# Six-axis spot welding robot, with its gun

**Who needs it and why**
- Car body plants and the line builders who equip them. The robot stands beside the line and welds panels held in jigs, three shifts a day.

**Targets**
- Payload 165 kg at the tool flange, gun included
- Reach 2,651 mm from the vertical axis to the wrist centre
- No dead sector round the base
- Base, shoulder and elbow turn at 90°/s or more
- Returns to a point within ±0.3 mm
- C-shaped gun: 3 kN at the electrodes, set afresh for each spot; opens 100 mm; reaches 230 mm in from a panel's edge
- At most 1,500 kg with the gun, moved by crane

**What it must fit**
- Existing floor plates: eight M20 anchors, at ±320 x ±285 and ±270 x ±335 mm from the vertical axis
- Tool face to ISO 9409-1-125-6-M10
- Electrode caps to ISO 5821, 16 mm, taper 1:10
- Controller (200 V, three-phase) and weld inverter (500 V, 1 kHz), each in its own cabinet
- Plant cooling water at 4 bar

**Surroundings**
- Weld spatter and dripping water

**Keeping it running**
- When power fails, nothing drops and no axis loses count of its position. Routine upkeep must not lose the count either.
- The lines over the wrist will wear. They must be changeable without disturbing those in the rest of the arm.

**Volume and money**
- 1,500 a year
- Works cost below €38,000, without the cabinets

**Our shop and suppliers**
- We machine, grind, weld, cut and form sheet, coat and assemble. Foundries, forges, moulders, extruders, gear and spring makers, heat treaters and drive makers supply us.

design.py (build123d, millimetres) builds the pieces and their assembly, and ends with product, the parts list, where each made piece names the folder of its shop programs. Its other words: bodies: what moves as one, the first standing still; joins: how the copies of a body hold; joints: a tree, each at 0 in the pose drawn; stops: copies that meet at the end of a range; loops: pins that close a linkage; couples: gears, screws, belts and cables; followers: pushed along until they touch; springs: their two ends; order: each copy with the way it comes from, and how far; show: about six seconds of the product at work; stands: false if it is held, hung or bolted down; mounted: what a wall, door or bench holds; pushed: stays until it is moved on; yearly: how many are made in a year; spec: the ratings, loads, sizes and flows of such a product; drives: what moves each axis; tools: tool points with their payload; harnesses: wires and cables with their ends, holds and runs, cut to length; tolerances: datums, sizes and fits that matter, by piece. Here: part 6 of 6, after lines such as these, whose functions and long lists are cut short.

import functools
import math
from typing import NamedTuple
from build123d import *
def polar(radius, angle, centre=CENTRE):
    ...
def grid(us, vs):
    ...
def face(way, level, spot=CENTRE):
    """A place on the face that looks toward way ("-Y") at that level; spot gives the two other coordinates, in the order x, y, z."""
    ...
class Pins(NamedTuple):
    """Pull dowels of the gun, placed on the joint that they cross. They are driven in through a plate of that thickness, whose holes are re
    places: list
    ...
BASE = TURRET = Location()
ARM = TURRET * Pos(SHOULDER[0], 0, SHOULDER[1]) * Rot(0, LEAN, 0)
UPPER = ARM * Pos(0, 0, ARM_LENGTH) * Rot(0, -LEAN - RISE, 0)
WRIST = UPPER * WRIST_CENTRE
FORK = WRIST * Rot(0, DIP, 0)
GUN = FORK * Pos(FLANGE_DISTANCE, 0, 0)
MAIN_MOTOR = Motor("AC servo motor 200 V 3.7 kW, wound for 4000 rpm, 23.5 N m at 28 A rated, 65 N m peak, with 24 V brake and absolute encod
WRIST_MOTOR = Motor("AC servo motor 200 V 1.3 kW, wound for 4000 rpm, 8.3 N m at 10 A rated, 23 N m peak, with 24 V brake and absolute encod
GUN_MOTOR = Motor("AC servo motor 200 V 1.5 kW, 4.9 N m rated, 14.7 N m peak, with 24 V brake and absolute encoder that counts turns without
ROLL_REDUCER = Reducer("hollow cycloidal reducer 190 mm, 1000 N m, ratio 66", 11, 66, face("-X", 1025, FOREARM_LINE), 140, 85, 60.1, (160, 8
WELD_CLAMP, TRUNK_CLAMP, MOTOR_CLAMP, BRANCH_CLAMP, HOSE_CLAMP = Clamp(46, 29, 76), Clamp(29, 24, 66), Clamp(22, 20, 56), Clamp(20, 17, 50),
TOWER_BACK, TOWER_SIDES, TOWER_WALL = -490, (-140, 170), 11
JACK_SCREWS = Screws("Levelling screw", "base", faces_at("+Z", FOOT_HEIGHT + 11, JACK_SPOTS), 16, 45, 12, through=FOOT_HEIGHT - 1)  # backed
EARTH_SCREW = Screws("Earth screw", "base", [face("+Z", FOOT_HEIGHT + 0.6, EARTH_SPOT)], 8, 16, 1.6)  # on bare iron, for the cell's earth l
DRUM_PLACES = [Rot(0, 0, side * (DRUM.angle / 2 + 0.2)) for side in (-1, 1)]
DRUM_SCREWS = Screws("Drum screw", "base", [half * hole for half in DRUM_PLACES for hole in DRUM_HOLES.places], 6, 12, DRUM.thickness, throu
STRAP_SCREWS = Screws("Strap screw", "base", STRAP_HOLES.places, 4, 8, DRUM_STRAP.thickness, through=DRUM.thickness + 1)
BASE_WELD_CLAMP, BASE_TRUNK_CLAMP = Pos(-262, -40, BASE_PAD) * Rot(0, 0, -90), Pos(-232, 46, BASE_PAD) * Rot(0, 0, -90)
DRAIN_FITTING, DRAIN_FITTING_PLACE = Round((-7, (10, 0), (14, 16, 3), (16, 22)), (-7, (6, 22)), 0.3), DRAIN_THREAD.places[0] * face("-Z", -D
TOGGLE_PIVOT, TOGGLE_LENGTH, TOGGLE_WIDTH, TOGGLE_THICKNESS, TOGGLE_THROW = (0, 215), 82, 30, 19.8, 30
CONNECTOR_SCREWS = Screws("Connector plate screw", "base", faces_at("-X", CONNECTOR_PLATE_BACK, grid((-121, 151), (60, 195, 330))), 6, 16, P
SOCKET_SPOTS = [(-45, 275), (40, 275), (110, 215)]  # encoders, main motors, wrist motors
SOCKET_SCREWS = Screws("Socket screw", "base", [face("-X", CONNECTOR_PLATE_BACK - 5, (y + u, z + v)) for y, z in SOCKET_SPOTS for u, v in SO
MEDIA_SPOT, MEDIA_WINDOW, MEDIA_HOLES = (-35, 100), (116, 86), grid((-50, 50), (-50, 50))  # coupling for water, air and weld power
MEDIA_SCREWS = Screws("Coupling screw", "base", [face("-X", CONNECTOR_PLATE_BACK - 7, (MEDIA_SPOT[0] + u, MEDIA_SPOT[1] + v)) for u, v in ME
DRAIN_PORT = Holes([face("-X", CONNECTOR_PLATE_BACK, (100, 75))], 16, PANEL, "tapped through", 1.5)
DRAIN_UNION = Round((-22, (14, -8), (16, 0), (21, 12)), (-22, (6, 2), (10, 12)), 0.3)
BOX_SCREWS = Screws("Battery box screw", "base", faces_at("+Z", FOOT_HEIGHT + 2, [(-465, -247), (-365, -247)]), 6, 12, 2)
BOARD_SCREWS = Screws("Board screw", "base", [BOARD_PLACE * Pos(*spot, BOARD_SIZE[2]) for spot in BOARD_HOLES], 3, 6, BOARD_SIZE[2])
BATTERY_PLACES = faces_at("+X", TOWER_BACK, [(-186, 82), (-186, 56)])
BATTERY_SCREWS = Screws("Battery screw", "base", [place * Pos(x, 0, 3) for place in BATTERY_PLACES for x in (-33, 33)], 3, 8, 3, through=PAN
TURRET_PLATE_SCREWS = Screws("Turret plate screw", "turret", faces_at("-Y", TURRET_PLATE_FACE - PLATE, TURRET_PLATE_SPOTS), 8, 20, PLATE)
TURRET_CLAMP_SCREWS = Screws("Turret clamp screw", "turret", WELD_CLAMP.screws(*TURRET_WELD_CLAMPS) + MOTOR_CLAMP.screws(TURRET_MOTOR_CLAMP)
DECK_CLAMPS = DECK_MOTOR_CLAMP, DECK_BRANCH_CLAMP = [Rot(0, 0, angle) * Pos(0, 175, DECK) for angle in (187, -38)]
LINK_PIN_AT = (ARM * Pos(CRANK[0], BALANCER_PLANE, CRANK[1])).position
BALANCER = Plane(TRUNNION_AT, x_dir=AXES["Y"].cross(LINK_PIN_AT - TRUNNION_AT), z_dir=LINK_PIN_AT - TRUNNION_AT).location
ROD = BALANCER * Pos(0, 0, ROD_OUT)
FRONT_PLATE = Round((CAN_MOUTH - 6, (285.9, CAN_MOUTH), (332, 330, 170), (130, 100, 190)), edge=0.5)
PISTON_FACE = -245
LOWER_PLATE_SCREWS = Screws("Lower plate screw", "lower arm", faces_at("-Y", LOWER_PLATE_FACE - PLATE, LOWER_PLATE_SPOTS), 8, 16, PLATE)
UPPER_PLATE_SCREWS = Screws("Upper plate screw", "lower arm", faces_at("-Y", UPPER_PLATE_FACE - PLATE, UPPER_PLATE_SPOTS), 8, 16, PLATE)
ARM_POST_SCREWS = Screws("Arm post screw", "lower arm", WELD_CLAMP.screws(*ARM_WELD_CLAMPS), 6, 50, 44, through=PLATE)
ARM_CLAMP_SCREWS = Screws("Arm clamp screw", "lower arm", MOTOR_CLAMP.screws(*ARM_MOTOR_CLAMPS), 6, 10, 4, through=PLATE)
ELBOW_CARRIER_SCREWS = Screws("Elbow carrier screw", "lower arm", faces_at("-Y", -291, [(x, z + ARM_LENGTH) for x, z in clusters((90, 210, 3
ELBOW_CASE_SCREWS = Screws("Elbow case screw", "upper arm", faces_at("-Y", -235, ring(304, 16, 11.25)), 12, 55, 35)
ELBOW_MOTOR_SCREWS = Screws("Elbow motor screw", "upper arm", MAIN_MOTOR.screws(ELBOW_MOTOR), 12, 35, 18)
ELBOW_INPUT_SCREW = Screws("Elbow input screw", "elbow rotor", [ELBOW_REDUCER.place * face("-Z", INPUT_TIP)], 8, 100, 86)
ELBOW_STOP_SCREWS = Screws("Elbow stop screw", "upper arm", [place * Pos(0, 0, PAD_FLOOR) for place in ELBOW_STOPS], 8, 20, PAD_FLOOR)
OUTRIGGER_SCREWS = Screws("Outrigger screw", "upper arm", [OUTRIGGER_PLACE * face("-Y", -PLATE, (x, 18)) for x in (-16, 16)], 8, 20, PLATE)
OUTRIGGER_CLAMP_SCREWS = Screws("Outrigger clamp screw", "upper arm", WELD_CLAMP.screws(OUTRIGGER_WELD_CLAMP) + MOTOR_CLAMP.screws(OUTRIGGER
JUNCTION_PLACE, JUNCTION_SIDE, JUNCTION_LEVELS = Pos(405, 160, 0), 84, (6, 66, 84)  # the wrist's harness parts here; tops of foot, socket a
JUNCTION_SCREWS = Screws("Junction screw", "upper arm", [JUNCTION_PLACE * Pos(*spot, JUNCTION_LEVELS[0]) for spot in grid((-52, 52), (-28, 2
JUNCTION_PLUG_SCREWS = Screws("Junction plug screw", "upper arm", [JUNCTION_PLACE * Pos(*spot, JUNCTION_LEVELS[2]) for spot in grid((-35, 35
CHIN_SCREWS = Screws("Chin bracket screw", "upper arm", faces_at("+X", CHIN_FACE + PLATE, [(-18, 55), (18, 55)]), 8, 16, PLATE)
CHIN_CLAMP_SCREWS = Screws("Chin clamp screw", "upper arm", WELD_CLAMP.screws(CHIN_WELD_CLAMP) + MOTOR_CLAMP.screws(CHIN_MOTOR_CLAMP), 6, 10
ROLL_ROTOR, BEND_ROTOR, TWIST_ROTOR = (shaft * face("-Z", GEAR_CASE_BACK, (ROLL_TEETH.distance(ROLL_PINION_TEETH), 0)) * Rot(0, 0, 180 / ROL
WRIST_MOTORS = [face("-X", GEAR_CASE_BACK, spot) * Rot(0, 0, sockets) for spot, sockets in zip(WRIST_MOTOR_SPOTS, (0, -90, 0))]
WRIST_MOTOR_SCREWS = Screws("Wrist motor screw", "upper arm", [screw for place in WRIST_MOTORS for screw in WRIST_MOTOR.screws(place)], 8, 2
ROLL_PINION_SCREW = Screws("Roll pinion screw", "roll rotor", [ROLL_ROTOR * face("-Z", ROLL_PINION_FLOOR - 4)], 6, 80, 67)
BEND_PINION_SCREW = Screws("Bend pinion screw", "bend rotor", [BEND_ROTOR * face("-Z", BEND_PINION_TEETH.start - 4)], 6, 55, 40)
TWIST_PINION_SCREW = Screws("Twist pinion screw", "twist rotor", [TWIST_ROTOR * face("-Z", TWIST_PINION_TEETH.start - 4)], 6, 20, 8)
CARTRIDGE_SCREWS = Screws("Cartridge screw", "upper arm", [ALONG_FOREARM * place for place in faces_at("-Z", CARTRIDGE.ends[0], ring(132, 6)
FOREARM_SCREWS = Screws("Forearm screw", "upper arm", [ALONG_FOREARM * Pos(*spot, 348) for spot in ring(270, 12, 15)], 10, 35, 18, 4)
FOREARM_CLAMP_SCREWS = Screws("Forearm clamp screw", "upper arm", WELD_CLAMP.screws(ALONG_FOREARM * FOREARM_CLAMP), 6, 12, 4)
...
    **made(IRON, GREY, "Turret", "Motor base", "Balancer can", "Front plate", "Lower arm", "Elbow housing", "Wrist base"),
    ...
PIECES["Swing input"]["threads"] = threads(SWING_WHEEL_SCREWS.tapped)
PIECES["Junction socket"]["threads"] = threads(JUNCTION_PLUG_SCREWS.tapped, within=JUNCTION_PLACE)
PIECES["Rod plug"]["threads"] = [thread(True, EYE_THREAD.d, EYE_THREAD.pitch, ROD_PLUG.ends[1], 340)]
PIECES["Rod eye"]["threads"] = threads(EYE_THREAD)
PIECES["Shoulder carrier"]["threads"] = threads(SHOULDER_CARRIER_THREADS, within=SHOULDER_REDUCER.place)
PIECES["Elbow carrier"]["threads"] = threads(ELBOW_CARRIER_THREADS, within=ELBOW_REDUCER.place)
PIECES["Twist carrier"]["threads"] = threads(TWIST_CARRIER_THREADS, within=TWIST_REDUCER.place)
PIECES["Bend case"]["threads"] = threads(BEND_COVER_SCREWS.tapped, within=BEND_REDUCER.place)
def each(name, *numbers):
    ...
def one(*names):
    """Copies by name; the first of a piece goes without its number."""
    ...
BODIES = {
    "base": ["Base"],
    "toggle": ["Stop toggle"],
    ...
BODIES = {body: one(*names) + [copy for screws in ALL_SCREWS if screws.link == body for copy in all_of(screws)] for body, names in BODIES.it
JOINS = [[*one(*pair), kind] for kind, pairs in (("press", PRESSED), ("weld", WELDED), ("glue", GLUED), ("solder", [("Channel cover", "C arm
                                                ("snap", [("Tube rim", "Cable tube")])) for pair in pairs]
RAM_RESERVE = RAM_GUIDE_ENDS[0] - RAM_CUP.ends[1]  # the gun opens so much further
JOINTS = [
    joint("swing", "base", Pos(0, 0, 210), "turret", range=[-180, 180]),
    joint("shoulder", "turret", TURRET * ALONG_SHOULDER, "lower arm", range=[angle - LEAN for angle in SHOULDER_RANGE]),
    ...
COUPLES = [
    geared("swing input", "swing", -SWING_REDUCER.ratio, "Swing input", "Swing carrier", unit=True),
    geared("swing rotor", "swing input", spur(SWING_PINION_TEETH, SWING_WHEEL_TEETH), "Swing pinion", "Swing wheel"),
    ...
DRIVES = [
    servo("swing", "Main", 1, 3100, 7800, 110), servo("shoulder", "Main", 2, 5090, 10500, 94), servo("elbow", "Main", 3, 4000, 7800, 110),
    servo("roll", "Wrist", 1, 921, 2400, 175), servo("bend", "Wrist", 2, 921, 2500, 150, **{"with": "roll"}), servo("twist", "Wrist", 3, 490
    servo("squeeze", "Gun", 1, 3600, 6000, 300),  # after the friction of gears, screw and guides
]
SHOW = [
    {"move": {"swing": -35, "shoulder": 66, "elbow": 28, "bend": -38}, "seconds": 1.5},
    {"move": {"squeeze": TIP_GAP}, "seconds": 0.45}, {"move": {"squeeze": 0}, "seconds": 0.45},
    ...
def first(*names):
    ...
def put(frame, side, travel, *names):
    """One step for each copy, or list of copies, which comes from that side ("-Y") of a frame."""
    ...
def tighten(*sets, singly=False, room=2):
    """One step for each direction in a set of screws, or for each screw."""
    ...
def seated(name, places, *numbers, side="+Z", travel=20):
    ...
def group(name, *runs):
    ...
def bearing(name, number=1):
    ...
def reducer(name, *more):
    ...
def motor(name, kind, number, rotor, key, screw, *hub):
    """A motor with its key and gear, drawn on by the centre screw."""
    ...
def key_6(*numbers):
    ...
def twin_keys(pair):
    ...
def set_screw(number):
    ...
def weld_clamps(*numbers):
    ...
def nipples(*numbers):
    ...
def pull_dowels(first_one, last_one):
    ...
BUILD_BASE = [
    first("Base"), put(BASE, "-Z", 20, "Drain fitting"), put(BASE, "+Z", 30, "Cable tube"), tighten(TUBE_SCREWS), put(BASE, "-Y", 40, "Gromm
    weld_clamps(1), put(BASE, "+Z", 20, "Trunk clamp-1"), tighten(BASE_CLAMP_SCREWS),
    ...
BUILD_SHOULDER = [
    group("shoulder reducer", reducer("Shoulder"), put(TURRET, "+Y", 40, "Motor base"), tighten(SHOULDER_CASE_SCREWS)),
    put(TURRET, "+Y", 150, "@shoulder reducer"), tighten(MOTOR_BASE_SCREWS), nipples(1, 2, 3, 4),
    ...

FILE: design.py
BUILD_WRIST = group(
    "wrist",
    group("twist shaft", first("Twist tube"), put(FOREARM, "-Z", 30, "Twist tail"), put(FOREARM, "+Z", 80, "Twist nose", bearing("Twist", 2), "Twist spacer", bearing("Mitre"), "Mitre spacer"),
          twin_keys(2), put(FOREARM, "+Z", 30, "Twist mitre gear-1"), set_screw(3)),
    group("long shafts", first("Bend tube"), put(FOREARM, "-Z", 30, "Bend tail"), put(FOREARM, "+Z", 50, "Bend nose", "Inner seal-2", bearing("Nose")), key_6(3),
          put(FOREARM, "+Z", 40, "Bend mitre gear-1"), set_screw(1), put(FOREARM, "+Z", 1000, "@twist shaft")),
    group("trunnion", first("Wrist trunnion"), put(WRIST, "+Y", 30, bearing("Cross", 1)), put(WRIST, "-Y", 70, bearing("Cheek"), "Cross shaft"), twin_keys(3), put(WRIST, "-Y", 30, "Twist mitre gear-2"), set_screw(4)),
    group("cheek pinion", first("Cheek pinion"), put(FORK, "-Y", 70, bearing("Cross", 2)), twin_keys(4), put(FORK, "-Y", 30, "Twist mitre gear-3"), set_screw(5)),
    group("bend reducer", reducer("Bend", "Bend input"), key_6(4), put(WRIST, "+Y", 30, "Bend mitre gear-2"), set_screw(2)),
    group("twist reducer", reducer("Twist", "Twist input"), put(FORK, "+X", 20, *each("Dowel", 3, 4)), twin_keys(5), put(FORK, "-X", 30, "Twist mitre gear-4"), set_screw(6)),
    group("tool flange", first("Tool flange"), put(FORK, "+X", 20, "Dowel-2")),
    group("roll reducer", reducer("Roll", "Roll input"), put(UPPER * ROLL_REDUCER.place, "+X", 6, "Key 6x28-4")),
    first("Wrist base"), put(WRIST, "-X", 200, "@long shafts"), put(FORK, "+X", 220, "Bend body"),
    put(WRIST, "+Y", 100, "Cheek spacer", "@trunnion", "@cheek pinion"), tighten(WRIST_TRUNNION_SCREWS), key_6(5, 6), put(WRIST, "+Y", 40, "Cheek wheel", "Locknut M25", bearing("Cover", 1), bearing("Cover", 2), "Gear cover"), tighten(GEAR_COVER_SCREWS),
    put(WRIST, "-Y", 90, "@bend reducer"), tighten(BEND_CARRIER_SCREWS, BEND_CASE_SCREWS), put(FORK, "-Y", 30, "Bend cover"), tighten(BEND_COVER_SCREWS), nipples(8),
    put(FORK, "+X", 50, "@twist reducer"), tighten(TWIST_CASE_SCREWS), put(FORK, "+X", 20, "@tool flange"), tighten(FLANGE_SCREWS),
    group("bearing sleeve", first("Bearing sleeve"), put(WRIST, "+X", 30, "Nose seal", "Sleeve O ring")), put(WRIST, "-X", 950, "@bearing sleeve", "@roll reducer"), tighten(ROLL_CARRIER_SCREWS))
BUILD_FOREARM = group(
    "forearm",
    group("roll shaft", first("Roll tube"), put(FOREARM, "-Z", 30, "Roll tail"), put(FOREARM, "+Z", 30, "Roll socket")),
    group("cartridge", first("Bearing cartridge"), put(FOREARM, "+Z", 30, bearing("Roll"))),
    first("Forearm"), put(FOREARM, "-Z", 40, "Shaft seal", "@cartridge"), tighten(CARTRIDGE_SCREWS), put(FOREARM, "+Z", 700, "@roll shaft", "Socket seal"), key_6(1), put(FOREARM, "-Z", 60, "Roll wheel", "Locknut M65"),
    put(FOREARM, "+Z", 760, "@wrist"), tighten(ROLL_CASE_SCREWS, singly=True),
    put(FOREARM, "-Z", 80, "Tail seal", bearing("Tail")), key_6(2), put(FOREARM, "-Z", 70, "Bend wheel", "Locknut M40", "Inner seal-1", bearing("Twist", 1)), twin_keys(1), put(FOREARM, "-Z", 40, "Twist wheel", "Locknut M20-1"))
BUILD_UPPER_ARM = [
    group("elbow", reducer("Elbow"), put(UPPER, "+Y", 80, "Elbow housing"), tighten(ELBOW_CASE_SCREWS), seated("Stop pad", STOP_PADS, 3, 4), tighten(ELBOW_STOP_SCREWS)),
    put(UPPER, "+Y", 80, "@elbow"), tighten(ELBOW_CARRIER_SCREWS), nipples(5, 6, 7),
    motor("elbow", "Main", 3, MAIN_ROTORS[2], "Key 8x40-3", ELBOW_INPUT_SCREW, "Elbow input"), put(UPPER, "+Y", 260, "@elbow motor"), tighten(ELBOW_MOTOR_SCREWS),
    BUILD_WRIST, BUILD_FOREARM, put(UPPER, "+X", 130, "Dowel-1", "@forearm"), tighten(FOREARM_SCREWS, singly=True),
    motor("roll", "Wrist", 1, UPPER * ROLL_ROTOR, "Key 6x28-1", ROLL_PINION_SCREW, "Roll pinion", "Small washer-1"),
    motor("bend", "Wrist", 2, UPPER * BEND_ROTOR, "Key 6x28-2", BEND_PINION_SCREW, "Bend pinion", "Small washer-2"),
    motor("twist", "Wrist", 3, UPPER * TWIST_ROTOR, "Key 6x28-3", TWIST_PINION_SCREW, "Twist pinion", "Small washer-3"),
    put(UPPER, "-X", 140, "@roll motor", "@bend motor", "@twist motor"), tighten(WRIST_MOTOR_SCREWS), seated("Grease plug", PLUGS, *range(1, len(PLUGS))),
]
BUILD_GUN = [
    group("ram", first("Ram"), put(GUN, "-Z", 20, *each("Ram dowel", 1, 2)), put(GUN, "+Z", 110, ["Ball screw", "Ball nut"])),
    group("gun case", first("Gun case"), put(GUN, "-Z", 30, bearing("Thrust")), put(GUN, "+Z", 60, "Idler pin")),
    group("idler", first("Gun idler"), put(GUN, "-Z", 20, bearing("Idler"))),
    group("ram guide", first("Ram guide"), put(GUN, "+Z", 30, "Stop rod bush"), put(GUN, "-Z", 15, "Ram wiper", "Rod wiper")),
    group("C arm", first("C arm"), put(GUN, "+Y", 20, "Channel cover"), seated("Water fitting", FITTINGS, 5, 6)),
    group("shunt", first("Moving conductor"), put(GUN, "+X", 20, "Shunt"), put(GUN, "-Y", 50, "Shunt plate-1", each("Conical washer", 5, 6)), tighten(SHUNT_FIXED_SCREWS)),
    group("manifold", first("Manifold"), put(GUN, "+Z", 10, each("Port O ring", 1, 2, 3, 4))),
    group("moving electrode", first("Electrode holder"), put(GUN, "+Z", 40, "Stop rod", "Ram cup"), put(GUN, "-Z", 270, "Upper water tube", "Adapter", "Upper shank", "Electrode cap-1"), seated("Water fitting", FITTINGS, 7, 8)),
    group("fixed electrode", first("Horn"), put(GUN, "+Z", 160, "Lower water tube", "Lower shank", "Electrode cap-2"), put(GUN, "+X", 12, each("Water plug", 1, 2)),
          put(GUN, "-X", 70, each("Port O ring", 5, 6), "@C arm"), tighten(HORN_SCREWS)),
    motor("gun", "Gun", 1, GUN * GUN_ROTOR, "Key 5x16", GUN_PINION_SCREW, "Gun pinion", "Small washer-4"),
    group("gun", first("Actuator housing"), put(GUN, "-Z", 80, "Ram bush", "@ram guide"), tighten(RAM_GUIDE_SCREWS), put(GUN, "+Z", 440, "@ram", "@gun case"), tighten(GUN_CASE_SCREWS),
          key_6(7), put(GUN, "+Z", 50, "Gun wheel", "Locknut M20-2", "@idler", "Idler washer"), tighten(IDLER_SCREW), put(GUN, "-Z", 180, "@moving electrode", "Holder bush", "Large washer-2", "Small conical washer-9"), tighten(HOLDER_SCREW),
          put(GUN, "-Y", 20, "Side plate-1"), put(GUN, "+Y", 20, "Side plate-2"), pull_dowels(1, 4), tighten(ACTUATOR_SCREWS), put(GUN, "-X", 20, "Cross plate"), pull_dowels(5, 8), tighten(CROSS_PLATE_SCREWS),
          put(GUN, "+X", 20, "Actuator cover"), tighten(ACTUATOR_COVER_SCREWS),
          put(GUN, "-Z", 65, "@gun motor"), tighten(GUN_MOTOR_SCREWS), put(GUN, "+Z", 20, "Gun lid"), tighten(GUN_LID_SCREWS),
          put(GUN, "-Z", 80, each("Insulator", 1, 2), "@fixed electrode"), put(GUN, "+Y", 100, *each("Tang dowel", 1, 2)), seated("Insulating bush", [GUN * place for place in C_ARM_BUSHES], *range(1, 9), travel=25),
          *[seated(name, [GUN * place for place in C_ARM_PADS], 1, 2, 3, 4) for name in ("Dowel bush", "Pad liner", "Clamp pad")], seated("Small conical washer", SMALL_SPRING_WASHERS, *range(1, 9)), tighten(C_ARM_SCREWS),
          put(GUN, "-Y", 20, "Hanger plate-1"), put(GUN, "+Y", 20, "Hanger plate-2"), pull_dowels(9, 12), tighten(HANGER_FRONT_SCREWS), put(GUN, "+Z", 190, "Transformer"), tighten(TRANSFORMER_SCREWS),
          put(GUN, "-Z", 20, "@manifold"), tighten(MANIFOLD_SCREWS), seated("Water fitting", FITTINGS, 1, 2, 3, 4),
          put(GUN, "-Y", 70, "Fixed conductor", "@shunt", "Shunt plate-2"), seated("Conical washer", SPRING_WASHERS, 1, 2, 3, 4, 7, 8, travel=10),
          tighten(TERMINAL_SCREWS, CONDUCTOR_SCREW, SHUNT_MOVING_SCREWS)),
    put(GUN, "+X", 20, "Gun spacer"), tighten(SPACER_SCREWS), put(GUN, "+X", 20, "Mounting plate"), pull_dowels(13, 14), tighten(MOUNTING_SCREWS), put(GUN, "+X", 50, "@gun"), pull_dowels(15, 18), tighten(HANGER_REAR_SCREWS),
]

DRESS = [
    put(TURRET, "-Y", 20, "Turret plate", "Lower plate", "Upper plate"), tighten(TURRET_PLATE_SCREWS, LOWER_PLATE_SCREWS, UPPER_PLATE_SCREWS),
    put(UPPER, "-Y", 20, "Outrigger"), put(UPPER, "+X", 140, "Chin bracket"), tighten(OUTRIGGER_SCREWS, CHIN_SCREWS, room=130),
    group("roll bracket", first("Roll bracket"), put(WRIST, "+Y", 60, "Roll rib")), put(WRIST, "+Y", 20, "@roll bracket"), put(FORK, "-Z", 20, "Bend bracket"), tighten(ROLL_BRACKET_SCREWS, BEND_BRACKET_SCREWS),
    seated("Motor clamp", MOTOR_CLAMPS, 2, 3, 4, 5, 6), tighten(ARM_CLAMP_SCREWS),
    seated("Clamp post", WELD_CLAMP.screws(*RAISED_CLAMPS), *range(1, 7)), weld_clamps(*range(4, 16)),
    tighten(TURRET_CLAMP_SCREWS, ARM_POST_SCREWS, OUTRIGGER_CLAMP_SCREWS, CHIN_CLAMP_SCREWS, FOREARM_CLAMP_SCREWS, LOOP_CLAMP_SCREWS, WRIST_POST_SCREWS, FORK_CLAMP_SCREWS),
    put(UPPER, "+Z", 20, "Junction socket"), tighten(JUNCTION_SCREWS), put(UPPER, "+Z", 20, "Junction plug"), tighten(JUNCTION_PLUG_SCREWS),
    put(GUN, "+Y", 20, "Hose clamp"), tighten(SIDE_CLAMP_SCREWS), tighten(SPACER_CLAMP_SCREWS, GUN_CLAMP_SCREWS, singly=True),
    put(UPPER, "-Y", 60, "Right sleeve"), put(UPPER, "+Y", 60, "Left sleeve"), tighten(SLEEVE_SCREWS),
    seated("Sleeve band", [UPPER * place for place in BAND_PLACES], 1, 2, side="+X", travel=160), tighten(BAND_SCREWS), [{"put": one("Edge trim"), "in_place": "wound"}],
    group("connector panel", first("Connector plate"), put(BASE, "-X", 30, each("Socket", 1, 2, 3), "Media coupling", "Drain union", "Grease plug-9"), tighten(SOCKET_SCREWS, MEDIA_SCREWS),
          put(BASE, "+X", 20, each("Board post", 1, 2, 3, 4), "Battery board", each("Battery", 1, 2)), tighten(BOARD_SCREWS, BATTERY_SCREWS)),
    put(BASE, "-X", 60, "@connector panel"), tighten(CONNECTOR_SCREWS),  # shuts the tower once the harnesses are plugged into it
    group("left drum", first("Drum half-2"), put(BASE, "+X", 20, "Drum strap")),
    *[put(place, "+X", 450, half) for place, half in zip(DRUM_PLACES, ("Drum half-1", "@left drum"))], tighten(DRUM_SCREWS, STRAP_SCREWS, room=120), put(BASE, "+Z", 30, "Battery box"), tighten(BOX_SCREWS),
    put(BASE, "+Z", 160, *each("Levelling nut", 1, 2, 3, 4), "Earth washer"), tighten(JACK_SCREWS, EARTH_SCREW, singly=True, room=120),
]
ORDER = [step for run in BUILD_BASE + BUILD_SHOULDER + BUILD_UPPER_ARM + BUILD_GUN + DRESS for step in run]

# ---------------------------------------------------------------- wiring
# The controller, the weld inverter and the stop buttons stand in their own cabinets; all lines end at the connector plate.
#   200 V three-phase servo amplifiers: Socket-2 to the motors of axes 1 to 3 (28 A each without end), Socket-3 to those of axes 4 to 6 (10 A each),
#     the media coupling to the gun motor (7 A).
#   24 V brake outputs, 1 A each, run with each motor's power cores. The brakes close by spring; the two-channel stop cuts amplifiers, brake outputs and weld power.
#   5 V encoder supply, 0.15 A each, and serial data: Socket-1 to the six encoders, the media coupling to the gun's.
#   3.6 V backup, 0.12 mA: two packs through the diodes of the battery board to the arm's six encoders. The gun's needs none, so J4 on the board stays free.
#   500 V 1 kHz weld power, 70 A without end, in two sheathed cables for each pole, and its earth: the media coupling to the transformer's sealed plug.
#   24 V, 10 mA: the weld inverter's input to the transformer's thermostat, in a cable and a plug of its own.
# The weld and servo cables are of the torsion grade that bears 360 degrees a metre each way.
# The gun's lines part at the junction under the forearm, so that the stretch over the wrist is changed by itself.
# The transformer passes both water circuits on to the manifold. The air hose, which a servo gun doesn't use, is parked on a blind fitting there.


def clamped(name, clamp, place):
    return {"by": name, "at": point(place, 0, 0, clamp.height), "along": way(place, 0, 1, 0)}


def end(copy, by, place, **more):
    return {"on": copy, "by": by, "at": point(place), "out": way(place), **more}


def via(frame, *spots):
    return [point(frame, *spot) for spot in spots]


def breakout(frame, spot, heading, **more):
    return {"at": point(frame, *spot), "along": way(frame, *Vector(heading).normalized()), **more}


def motor_plugs(axis, kind, number, unit, place, leaving):
    """Angled plugs for power with brake, and for the encoder."""
    plugs = ("power", "stator", f"M{unit.plug} 6"), ("encoder", "encoder", "M17 7")
    return {f"{axis} {name}": end(f"{kind} {part}-{number}", plug, place * face("+X", x, (y, z)), exit=leaving, keyed=f"marked {axis}")
            for (name, part, plug), (x, y, z) in zip(plugs, unit.sockets)}


# by contact: the earth of an M23 insert is its third; an M40 insert has four power contacts and two small ones
POWER_PINS = {23: ("U", "V", "PE", "BRAKE+", "BRAKE-", "W"), 40: ("U", "V", "W", "PE", "BRAKE+", "BRAKE-")}


def motor_cores(axis, unit, amps):
    cores = {"U": ("brown", amps), "V": ("black", amps), "W": ("grey", amps), "PE": ("green-yellow", 0), "BRAKE+": ("white", 1), "BRAKE-": ("blue", 1)}
    return [(net if net == "PE" else f"{axis.upper()}_{net}", *cores[net]) for net in POWER_PINS[unit.plug]]


def power_wires(axis, unit, source, first_pin, size, amps):
    """Fine-stranded cores, which lie loose in their sleeve and so bear the twist of axis 1."""
    return [[net, f"{source}.{first_pin + k}", f"{axis} power.{k + 1}", f"{0.5 if 'BRAKE' in net else size} mm2 PTFE flex {colour}", load] for k, (net, colour, load) in enumerate(motor_cores(axis, unit, amps))]


def cable(kind, d, start, stop, cores, first_pins=(1, 1)):
    return {"kind": kind, "d": d, "from": start, "to": stop, "cores": [[net, *(str(pin + k) for pin in first_pins), colour, load] for k, (net, colour, load) in enumerate(cores)]}


def sleeved(*runs, cover="grey sleeve"):
    return [{"via": run, "cover": cover} for run in runs]


def encoder_cable(axis, start, stop, first_pin=1):
    cores = [("5V", "red", 0.15), ("0V", "black", 0.15), ("DATA+", "blue", 0.01), ("DATA-", "violet", 0.01)]
    return cable("4x0.25 screened twisted-pair robot cable", 6, start, stop, [(f"{axis.upper()}_{net}", *rest) for net, *rest in cores], (first_pin, 1))


BACKUP_CORES = [("BAT", "orange", 0.001), ("GND", "black", 0.001)]
SERVO_AXES = ["swing", "shoulder", "elbow", "roll", "bend", "twist"]
SOCKET_NAMES = ["encoders", "main motors", "wrist motors"]
MOTOR_HARNESS = {
    "name": "Motors",
    "after": "Gun clamp screw-2",
    "ends": {
        **{name: end("Connector plate-1", f"heavy-duty {pins}", face("+X", TOWER_BACK + 9, spot), drawn=f"Socket-{k + 1}", keyed="coding pins", amps=amps, mm2=mm2)
           for k, (name, spot, pins, amps, mm2) in enumerate(zip(SOCKET_NAMES, SOCKET_SPOTS, (40, 18, 18), (10, 40, 16), (2.5, 10, 4)))},
        "backup": {"board": "Battery board-1", "ref": "J3"},
        **motor_plugs("swing", "Main", 1, MAIN_MOTOR, MAIN_MOTORS[0], way(MAIN_MOTORS[0], 0, 1, 0)),
        **motor_plugs("shoulder", "Main", 2, MAIN_MOTOR, MAIN_MOTORS[1], [0, 0, -1]),
        **motor_plugs("elbow", "Main", 3, MAIN_MOTOR, MAIN_MOTORS[2], way(UPPER, 0.6, 0.8, 0)),
        **motor_plugs("roll", "Wrist", 1, WRIST_MOTOR, UPPER * WRIST_MOTORS[0], way(UPPER, 0, 1, 0)),
        **motor_plugs("bend", "Wrist", 2, WRIST_MOTOR, UPPER * WRIST_MOTORS[1], way(UPPER, 0, 1, 0)),
        **motor_plugs("twist", "Wrist", 3, WRIST_MOTOR, UPPER * WRIST_MOTORS[2], way(UPPER, 0, 0, -1)),
    },
    "holds": {
        "base": clamped("Trunk clamp-1", TRUNK_CLAMP, BASE_TRUNK_CLAMP),
        "mast": clamped("Trunk clamp-2", TRUNK_CLAMP, TRUNK_CLAMPS[1]),
        "branch": clamped("Branch clamp-1", BRANCH_CLAMP, TURRET * DECK_BRANCH_CLAMP),
        **{name: clamped(f"Motor clamp-{k + 1}", MOTOR_CLAMP, MOTOR_CLAMPS[k]) for k, name in enumerate(("deck", "turret", "low", "high", "outrigger", "chin"))},
        "apron": breakout(UPPER, (190, 215, -10), (-1, 0.35, 0.3), body="upper arm"),
    },
    "runs": sleeved(
        ["encoders", 400, *via(BASE, (-415, -20, 220), (-385, 25, 110)), "base"],
        ["main motors", 385, *via(BASE, (-412, 45, 225), (-385, 46, 115)), "base"],
        ["wrist motors", 340, *via(BASE, (-420, 95, 175), (-380, 65, 95)), "base"],
        ["backup", 430, *via(BASE, (-435, -175, 148), (-425, -125, 150), (-410, -50, 160), (-380, 20, 95)), "base"],
        ["base", 905, *via(BASE, (-90, 42, 66), (15, 28, 150), (18, 26, 380), (14, 42, 640)), "mast"],
        ["mast", 600, *via(TURRET, (25, 90, 858), (42, 130, 790), (45, 120, 600), (55, 95, 450)), "branch"],
        ["mast", 650, *via(TURRET, (28, 20, 868), (38, -45, 868), (38, -78, 790), (30, -78, 480)), "deck"],
        ["branch", 400, *via(TURRET, (125, 260, 400), (50, 335, 470)), "swing power"],
        ["branch", 470, *via(TURRET, (120, 250, 420), (20, 315, 570)), "swing encoder"],
        ["branch", 310, *via(TURRET, (145, 225, 470)), "shoulder power"],
        ["branch", 395, *via(TURRET, (170, 310, 470)), "shoulder encoder"],
        ["deck", 215, *via(TURRET, (42, -285, 392)), "turret", 760, *via(TURRET, (230, -345, 490), (250, -350, 610), (170, -353, 730)), "low", 447, "high",
         700, *via(ARM, (-70, -380, 1020), (-35, -390, 1170), (75, -400, 1240)), "outrigger", 525, *via(UPPER, (250, -370, 220), (295, -270, 205), (320, -175, 130), (305, -95, 55)), "chin",
         268, *via(UPPER, (278, 140, 5)), "apron"],
        ["apron", 380, *via(UPPER, (115, 210, -80), (95, 150, -165)), "elbow power"],
        ["apron", 290, *via(UPPER, (110, 250, -40), (70, 230, -105)), "elbow encoder"],
        ["apron", 280, *via(UPPER, (85, 240, 90)), "roll power"],
        ["apron", 365, *via(UPPER, (10, 225, 100)), "roll encoder"],
        ["apron", 690, *via(UPPER, (100, 250, 150), (85, 225, 360), (65, 100, 428)), "bend power"],
        ["apron", 715, *via(UPPER, (30, 250, 150), (-20, 205, 350), (-43, 80, 402)), "bend encoder"],
        ["apron", 340, *via(UPPER, (100, 215, 110)), "twist power"],
        ["apron", 420, *via(UPPER, (0, 195, 120)), "twist encoder"],
    ),
    "cables": [encoder_cable(axis, "encoders", f"{axis} encoder", 4 * k + 1) for k, axis in enumerate(SERVO_AXES)],
    "wires": [*[wire for k, axis in enumerate(SERVO_AXES[:3]) for wire in power_wires(axis, MAIN_MOTOR, "main motors", 6 * k + 1, 10, 28)],
              *[wire for k, axis in enumerate(SERVO_AXES[3:]) for wire in power_wires(axis, WRIST_MOTOR, "wrist motors", 6 * k + 1, 1.5, 10)],
              *[[net, f"backup.{2 * k + pin + 1}", f"{axis} encoder.{5 + pin}", f"AWG24 flex {colour}", load] for k, axis in enumerate(SERVO_AXES) for pin, (net, colour, load) in enumerate(BACKUP_CORES)]],
}

HOSES = {"flow 1": ("blue PU hose 14x10", 14), "flow 2": ("blue PU hose 14x10", 14), "return 1": ("red PU hose 14x10", 14), "return 2": ("red PU hose 14x10", 14), "air": ("black PU hose 8x5", 8)}
WELD_LINES = {  # its spot on the media coupling, on the junction's socket and on its plug
    "flow 1": ((-44, -24), (-31, 22), (-27, -27)), "flow 2": ((-20, -24), (-12, 22), (-7, -27)), "return 1": ((-44, 0), (-31, 48), (-27, -5)), "return 2": ((-20, 0), (-12, 48), (-7, -5)),
    "air": ((-32, 24), (4, 52), (-17, 16)), "weld": ((26, -12), (20, 24), (22, -18)), "servo": ((8, 27), (17, 52), (0, 16)), "signal": ((40, 27), (32, 52), (17, 16))}
HOSE_PORTS = dict(zip(HOSES, [*grid((250,), (-39, -13, 13, 39)), (278, 39)]))  # on top of the transformer's terminal box
WELD_PLUG, THERMOSTAT_PLUG = face("+X", TERMINAL_BOX[1] + 8, (8, 230.5)), face("+Z", TERMINAL_BOX[2], (320, 30))
WELD_HOLDS = ("base", "mast", "gusset", "rear", "front", "low", "high", "outrigger", "chin", "forearm", "loop", "wrist", "fork", "spacer", "gun")


def coupled(copy, suffix, column, place):
    """The ends of all lines on one half of a multi-coupling."""
    return {f"{name} {suffix}": end(copy, "fitting" if name in HOSES else "ferrule", place(*spots[column])) for name, spots in WELD_LINES.items()}


def weld_holds(start, stop):
    return {WELD_HOLDS[k]: clamped(f"Weld clamp-{k + 1}", WELD_CLAMP, WELD_CLAMPS[k]) for k in range(WELD_HOLDS.index(start), WELD_HOLDS.index(stop) + 1)}


def hose(name, kind, d):
    return {"kind": kind, "d": d, "from": f"{name} in", "to": f"{name} out"}


def gun_lines(servo_end, encoder_end, thermostat_end):
    """What runs in both halves of the welding harness; the last end comes with its first pin."""
    return {"cables": [*[hose(name, *kind) for name, kind in HOSES.items()],
                       *[cable("1x16 torsion robot cable", 9.5, "weld in", "weld out", [(f"WELD_{pole}", "black", 35)], (pin, pin)) for pin, pole in enumerate("UUVV", 1)],
                       cable("6x1 torsion robot cable", 9, "servo in", servo_end, motor_cores("gun", GUN_MOTOR, 7)), encoder_cable("gun", "signal in", encoder_end),
                       cable("2x0.25 robot cable", 4, "signal in", thermostat_end[0], [("THERMOSTAT+", "brown", 0.01), ("THERMOSTAT-", "white", 0.01)], (7, thermostat_end[1]))],
            "wires": [["PE", "weld in.5", "weld out.5", "16 mm2 flex 600 V green-yellow", 0]]}


WELD_HARNESS = {
    "name": "Welding",
    "after": "Gun clamp screw-2",
    "ends": {**coupled("Media coupling-1", "in", 0, lambda y, z: face("+X", TOWER_BACK + 11, (MEDIA_SPOT[0] + y, MEDIA_SPOT[1] + z))),
             **coupled("Junction socket-1", "out", 1, lambda x, z: UPPER * JUNCTION_PLACE * face("-Y", -JUNCTION_SIDE / 2, (x, z)))},
    "holds": weld_holds("base", "chin"),
    "runs": [
        *[[f"{name} in", 270, *via(BASE, (-400, MEDIA_SPOT[0] + y + 30, MEDIA_SPOT[1] + z + 15)), "base"] for name, ((y, z), *_) in WELD_LINES.items()],
        *sleeved(["base", 930, *via(BASE, (-120, -32, 62), (-12, -12, 160), (-12, -12, 380)), "mast", 665, *via(TURRET, (-65, 5, 885), (-190, 50, 885), (-310, 75, 750)), "gusset",
                  640, *via(TURRET, (-348, 20, 465), (-345, -150, 450), (-335, -300, 465), (-280, -380, 478)), "rear"], cover="sleeve"),
        {"via": ["rear", 186, "front", 720, *via(TURRET, (140, -398, 490), (215, -405, 590), (160, -404, 715)), "low", 549, "high",
                 700, *via(ARM, (-85, -425, 1060), (-60, -432, 1210), (70, -432, 1265)), "outrigger", 610, *via(UPPER, (260, -395, 235), (365, -235, 150), (388, -100, 50)), "chin"], "cover": "ties"},
        *[["chin", 135, f"{name} out"] for name in WELD_LINES],
    ],
    **gun_lines("servo out", "signal out", ("signal out", 7)),
}
WRIST_HARNESS = {
    "name": "Wrist welding",
    "after": "Gun clamp screw-2",
    "ends": {**coupled("Junction plug-1", "in", 2, lambda x, y: UPPER * JUNCTION_PLACE * face("+Z", JUNCTION_LEVELS[2], (x, y))),
             **{f"{name} out": end("Transformer-1", "fitting", GUN * face("+Z", TERMINAL_BOX[2], spot)) for name, spot in HOSE_PORTS.items()},
             "weld out": end("Transformer-1", "heavy-duty 5", GUN * WELD_PLUG, row=way(GUN, 0, 1, 0), exit=way(GUN), amps=63, mm2=22),
             "thermostat": end("Transformer-1", "M12 4", GUN * THERMOSTAT_PLUG),
             **motor_plugs("gun", "Gun", 1, GUN_MOTOR, GUN * GUN_MOTOR_PLACE, way(GUN, 0, -0.6, 0.8))},
    "holds": {**weld_holds("forearm", "gun"), "top": breakout(GUN, (400, -85, 270), (0.1, 0.1, 1), body="gun")},
    "runs": [
        *[[f"{name} in", 178, "forearm"] for name in WELD_LINES],
        *sleeved(["forearm", 900, *via(FOREARM, *[(*polar(108, angle), z) for angle, z in ((50, 412), (100, 412), (150, 416), (190, 450), (206, 523), (190, 596), (150, 630), (100, 635), (50, 640))]), "loop"],
                 ["spacer", 310, *via(GUN, (130, -150, 165), (215, -125, 135)), "gun", 165, "top"], ["top", 265, *via(GUN, (395, -40, 365)), "weld out"]),
        *sleeved(["loop", 332, *via(WRIST, (-480, 122, -42), (-375, 165, -15)), "wrist", 435, *via(WRIST, (-50, 190, -20)), "fork",
                  1000, *via(GUN, (-35, 210, -110), (70, 295, -185), (80, 160, -255), (80, 0, -15)), "spacer"], cover="sleeve"),
        *[["top", 265, *via(GUN, ((400 + x) / 2, (y - 85) / 2, 345)), f"{name} out"] for name, (x, y) in HOSE_PORTS.items()],
        ["top", 225, *via(GUN, (375, -20, 355)), "thermostat"],
        ["top", 390, *via(GUN, (420, -135, 335), (435, -190, 240)), "gun power"],
        *sleeved(["top", 470, *via(GUN, (430, -130, 325), (465, -195, 180)), "gun encoder"], cover="sleeve"),
    ],
    **gun_lines("gun power", "gun encoder", ("thermostat", 1)),
}


def cooling(name, colour, fittings, holds, runs):
    """A flow and a return hose between the manifold and an electrode."""
    ends = {port: end(f"Water fitting-{number}", "fitting", FITTINGS[number - 1] * Pos(0, 0, FITTING_LENGTH)) for port, number in zip(("flow in", "return in", "flow out", "return out"), fittings)}
    return {"name": name, "ends": ends, "holds": holds, "runs": runs, "cables": [hose(line, f"{colour} PU hose 8x6", 8) for line in ("flow", "return")]}


COOLING_HOSES = [
    cooling("Fixed electrode water", "blue", (1, 3, 5, 6), {"pair": breakout(GUN, (275, -10, -240), (1, 0.2, -0.55), body="gun")},
            [["flow in", 122, "pair"], ["return in", 108, "pair"], ["pair", 77, "flow out"], ["pair", 74, "return out"]]),
    cooling("Moving electrode water", "black", (2, 4, 7, 8), {"pair": breakout(GUN, (385, 59, -175), (1, 0, 0.1), body="gun"), "frame": clamped("Hose clamp-1", HOSE_CLAMP, GUN * SIDE_CLAMP)},
            [["flow in", 222, *via(GUN, (270, 48, -212)), "pair"], ["return in", 188, *via(GUN, (285, 45, -198)), "pair"], ["pair", 47, "frame"],
             ["frame", 320, *via(GUN, (505, 90, -190), (570, 135, -205)), "flow out"], ["frame", 320, *via(GUN, (505, 90, -200), (570, 135, -220)), "return out"]])]
GREASE_DRAIN = {
    "name": "Grease drain",
    "after": "Gun clamp screw-2",
    "ends": {"grease in": end("Drain fitting-1", "fitting", DRAIN_FITTING_PLACE * face("+Z", DRAIN_FITTING.ends[1])), "grease out": end("Drain union-1", "fitting", DRAIN_PORT.places[0] * face("-Z", DRAIN_UNION.ends[0]))},
    "runs": [["grease in", 475, *via(BASE, (-100, 88, 52), (-170, 74, 62), (-232, 74, 68), (-345, 76, 60)), "grease out"]],
    "cables": [hose("grease", "black PU hose 8x6", 8)],
}
BATTERY_LEADS = [{
    "name": f"Battery {k + 1}",
    "after": "@connector panel",
    "ends": {"pack": end(f"Battery-{k + 1}", "lead", place * Pos(side * 18, 0, 18)), "board": {"board": "Battery board-1", "ref": f"J{k + 1}", "keyed": "either pack fits either socket"}},
    "runs": [["pack", length, "board"]],
    "wires": [[f"PACK{k + 1}", "pack.1", "board.1", "AWG24 red", 0.001], ["GND", "pack.2", "board.2", "AWG24 black", 0.001]],
} for k, (place, side, length) in enumerate(zip(BATTERY_PLACES, (-1, 1), (70, 105)))]
HARNESSES = [MOTOR_HARNESS, WELD_HARNESS, WRIST_HARNESS, *COOLING_HOSES, GREASE_DRAIN, *BATTERY_LEADS]


def pinned(sets, position=0.03):
    """A piece's holes for pull dowels are H7, and lie in a zone of that diameter: those of one joint are finished in one set-up."""
    return {"general": "ISO 2768-mK",
            "features": [{"at": point(place, 0, 0, -holes.depth / 2), "d": holes.d, "size": "H7", "position": position}
                         for holes in sets if holes.kind == "reamed" and holes.d in (Pins.d, Pins.slip) for place in holes.places]}


TOLERANCES = {"Gun spacer": pinned(SPACER_HOLES), "Mounting plate": pinned(MOUNTING_PLATE_HOLES), "Hanger plate": pinned(HANGER_HOLES, 0.035),
              "Cross plate": pinned(CROSS_PLATE_HOLES), "Side plate": pinned(SIDE_PLATE_HOLES), "Actuator housing": pinned(ACTUATOR_HOLES)}

product = {
    "name": "Six-axis spot welding robot",
    "yearly": 1500,
    "pieces": PIECES,
    "bodies": BODIES,
    "joins": JOINS,
    "tolerances": TOLERANCES,
    "joints": JOINTS,
    "stops": [{"joint": "squeeze", "at": TIP_GAP, "between": each("Electrode cap", 1, 2)}, {"joint": "squeeze", "at": -RAM_RESERVE, "between": one("Ram cup", "Ram guide")},
              *[{"joint": "toggle", "at": angle, "between": one("Stop toggle", "Stop block")} for angle in (0, 2 * TOGGLE_THROW)]],
    "followers": [{"joint": "toggle", "between": one("Stop toggle", "Turret"), "pushed": True}],
    "loops": [{"between": ["rod", "lower arm"], "at": point(Pos(LINK_PIN_AT)), "axis": [0, 1, 0]}],
    "couples": COUPLES,
    "drives": DRIVES,
    "tools": [{"on": "Tool flange-1", "at": point(GUN), "payload_kg": 65}],  # on top of the gun, of a good 100 kg: 165 kg at the flange
    "springs": [{"copy": copy, "from": ["rod", point(ROD, 0, 0, PISTON_FACE)], "to": ["can", point(BALANCER, 0, 0, FRONT_PLATE.ends[0])]} for copy in one("Outer spring", "Inner spring")]
    + [{"copy": "Shunt-1", "from": ["gun", point(GUN * SHUNT_ENDS[0])], "to": ["ram", point(GUN * SHUNT_ENDS[1])]}],
    "harnesses": HARNESSES,
    "order": ORDER,
    "show": SHOW,
    "stands": False,
    "mounted": ["Base-1"],
    "spec": {
        "grams": 1200000,  # the arm's 1100 kg, and an estimated 100 kg for the gun
        "flows": [{"of": "water", "bar": 4, "bore": 3, "in": point(FITTINGS[k], 0, 0, FITTING_LENGTH - 2), "out": point(FITTINGS[k + 1], 0, 0, FITTING_LENGTH - 2)} for k in (4, 6)],
    },
}
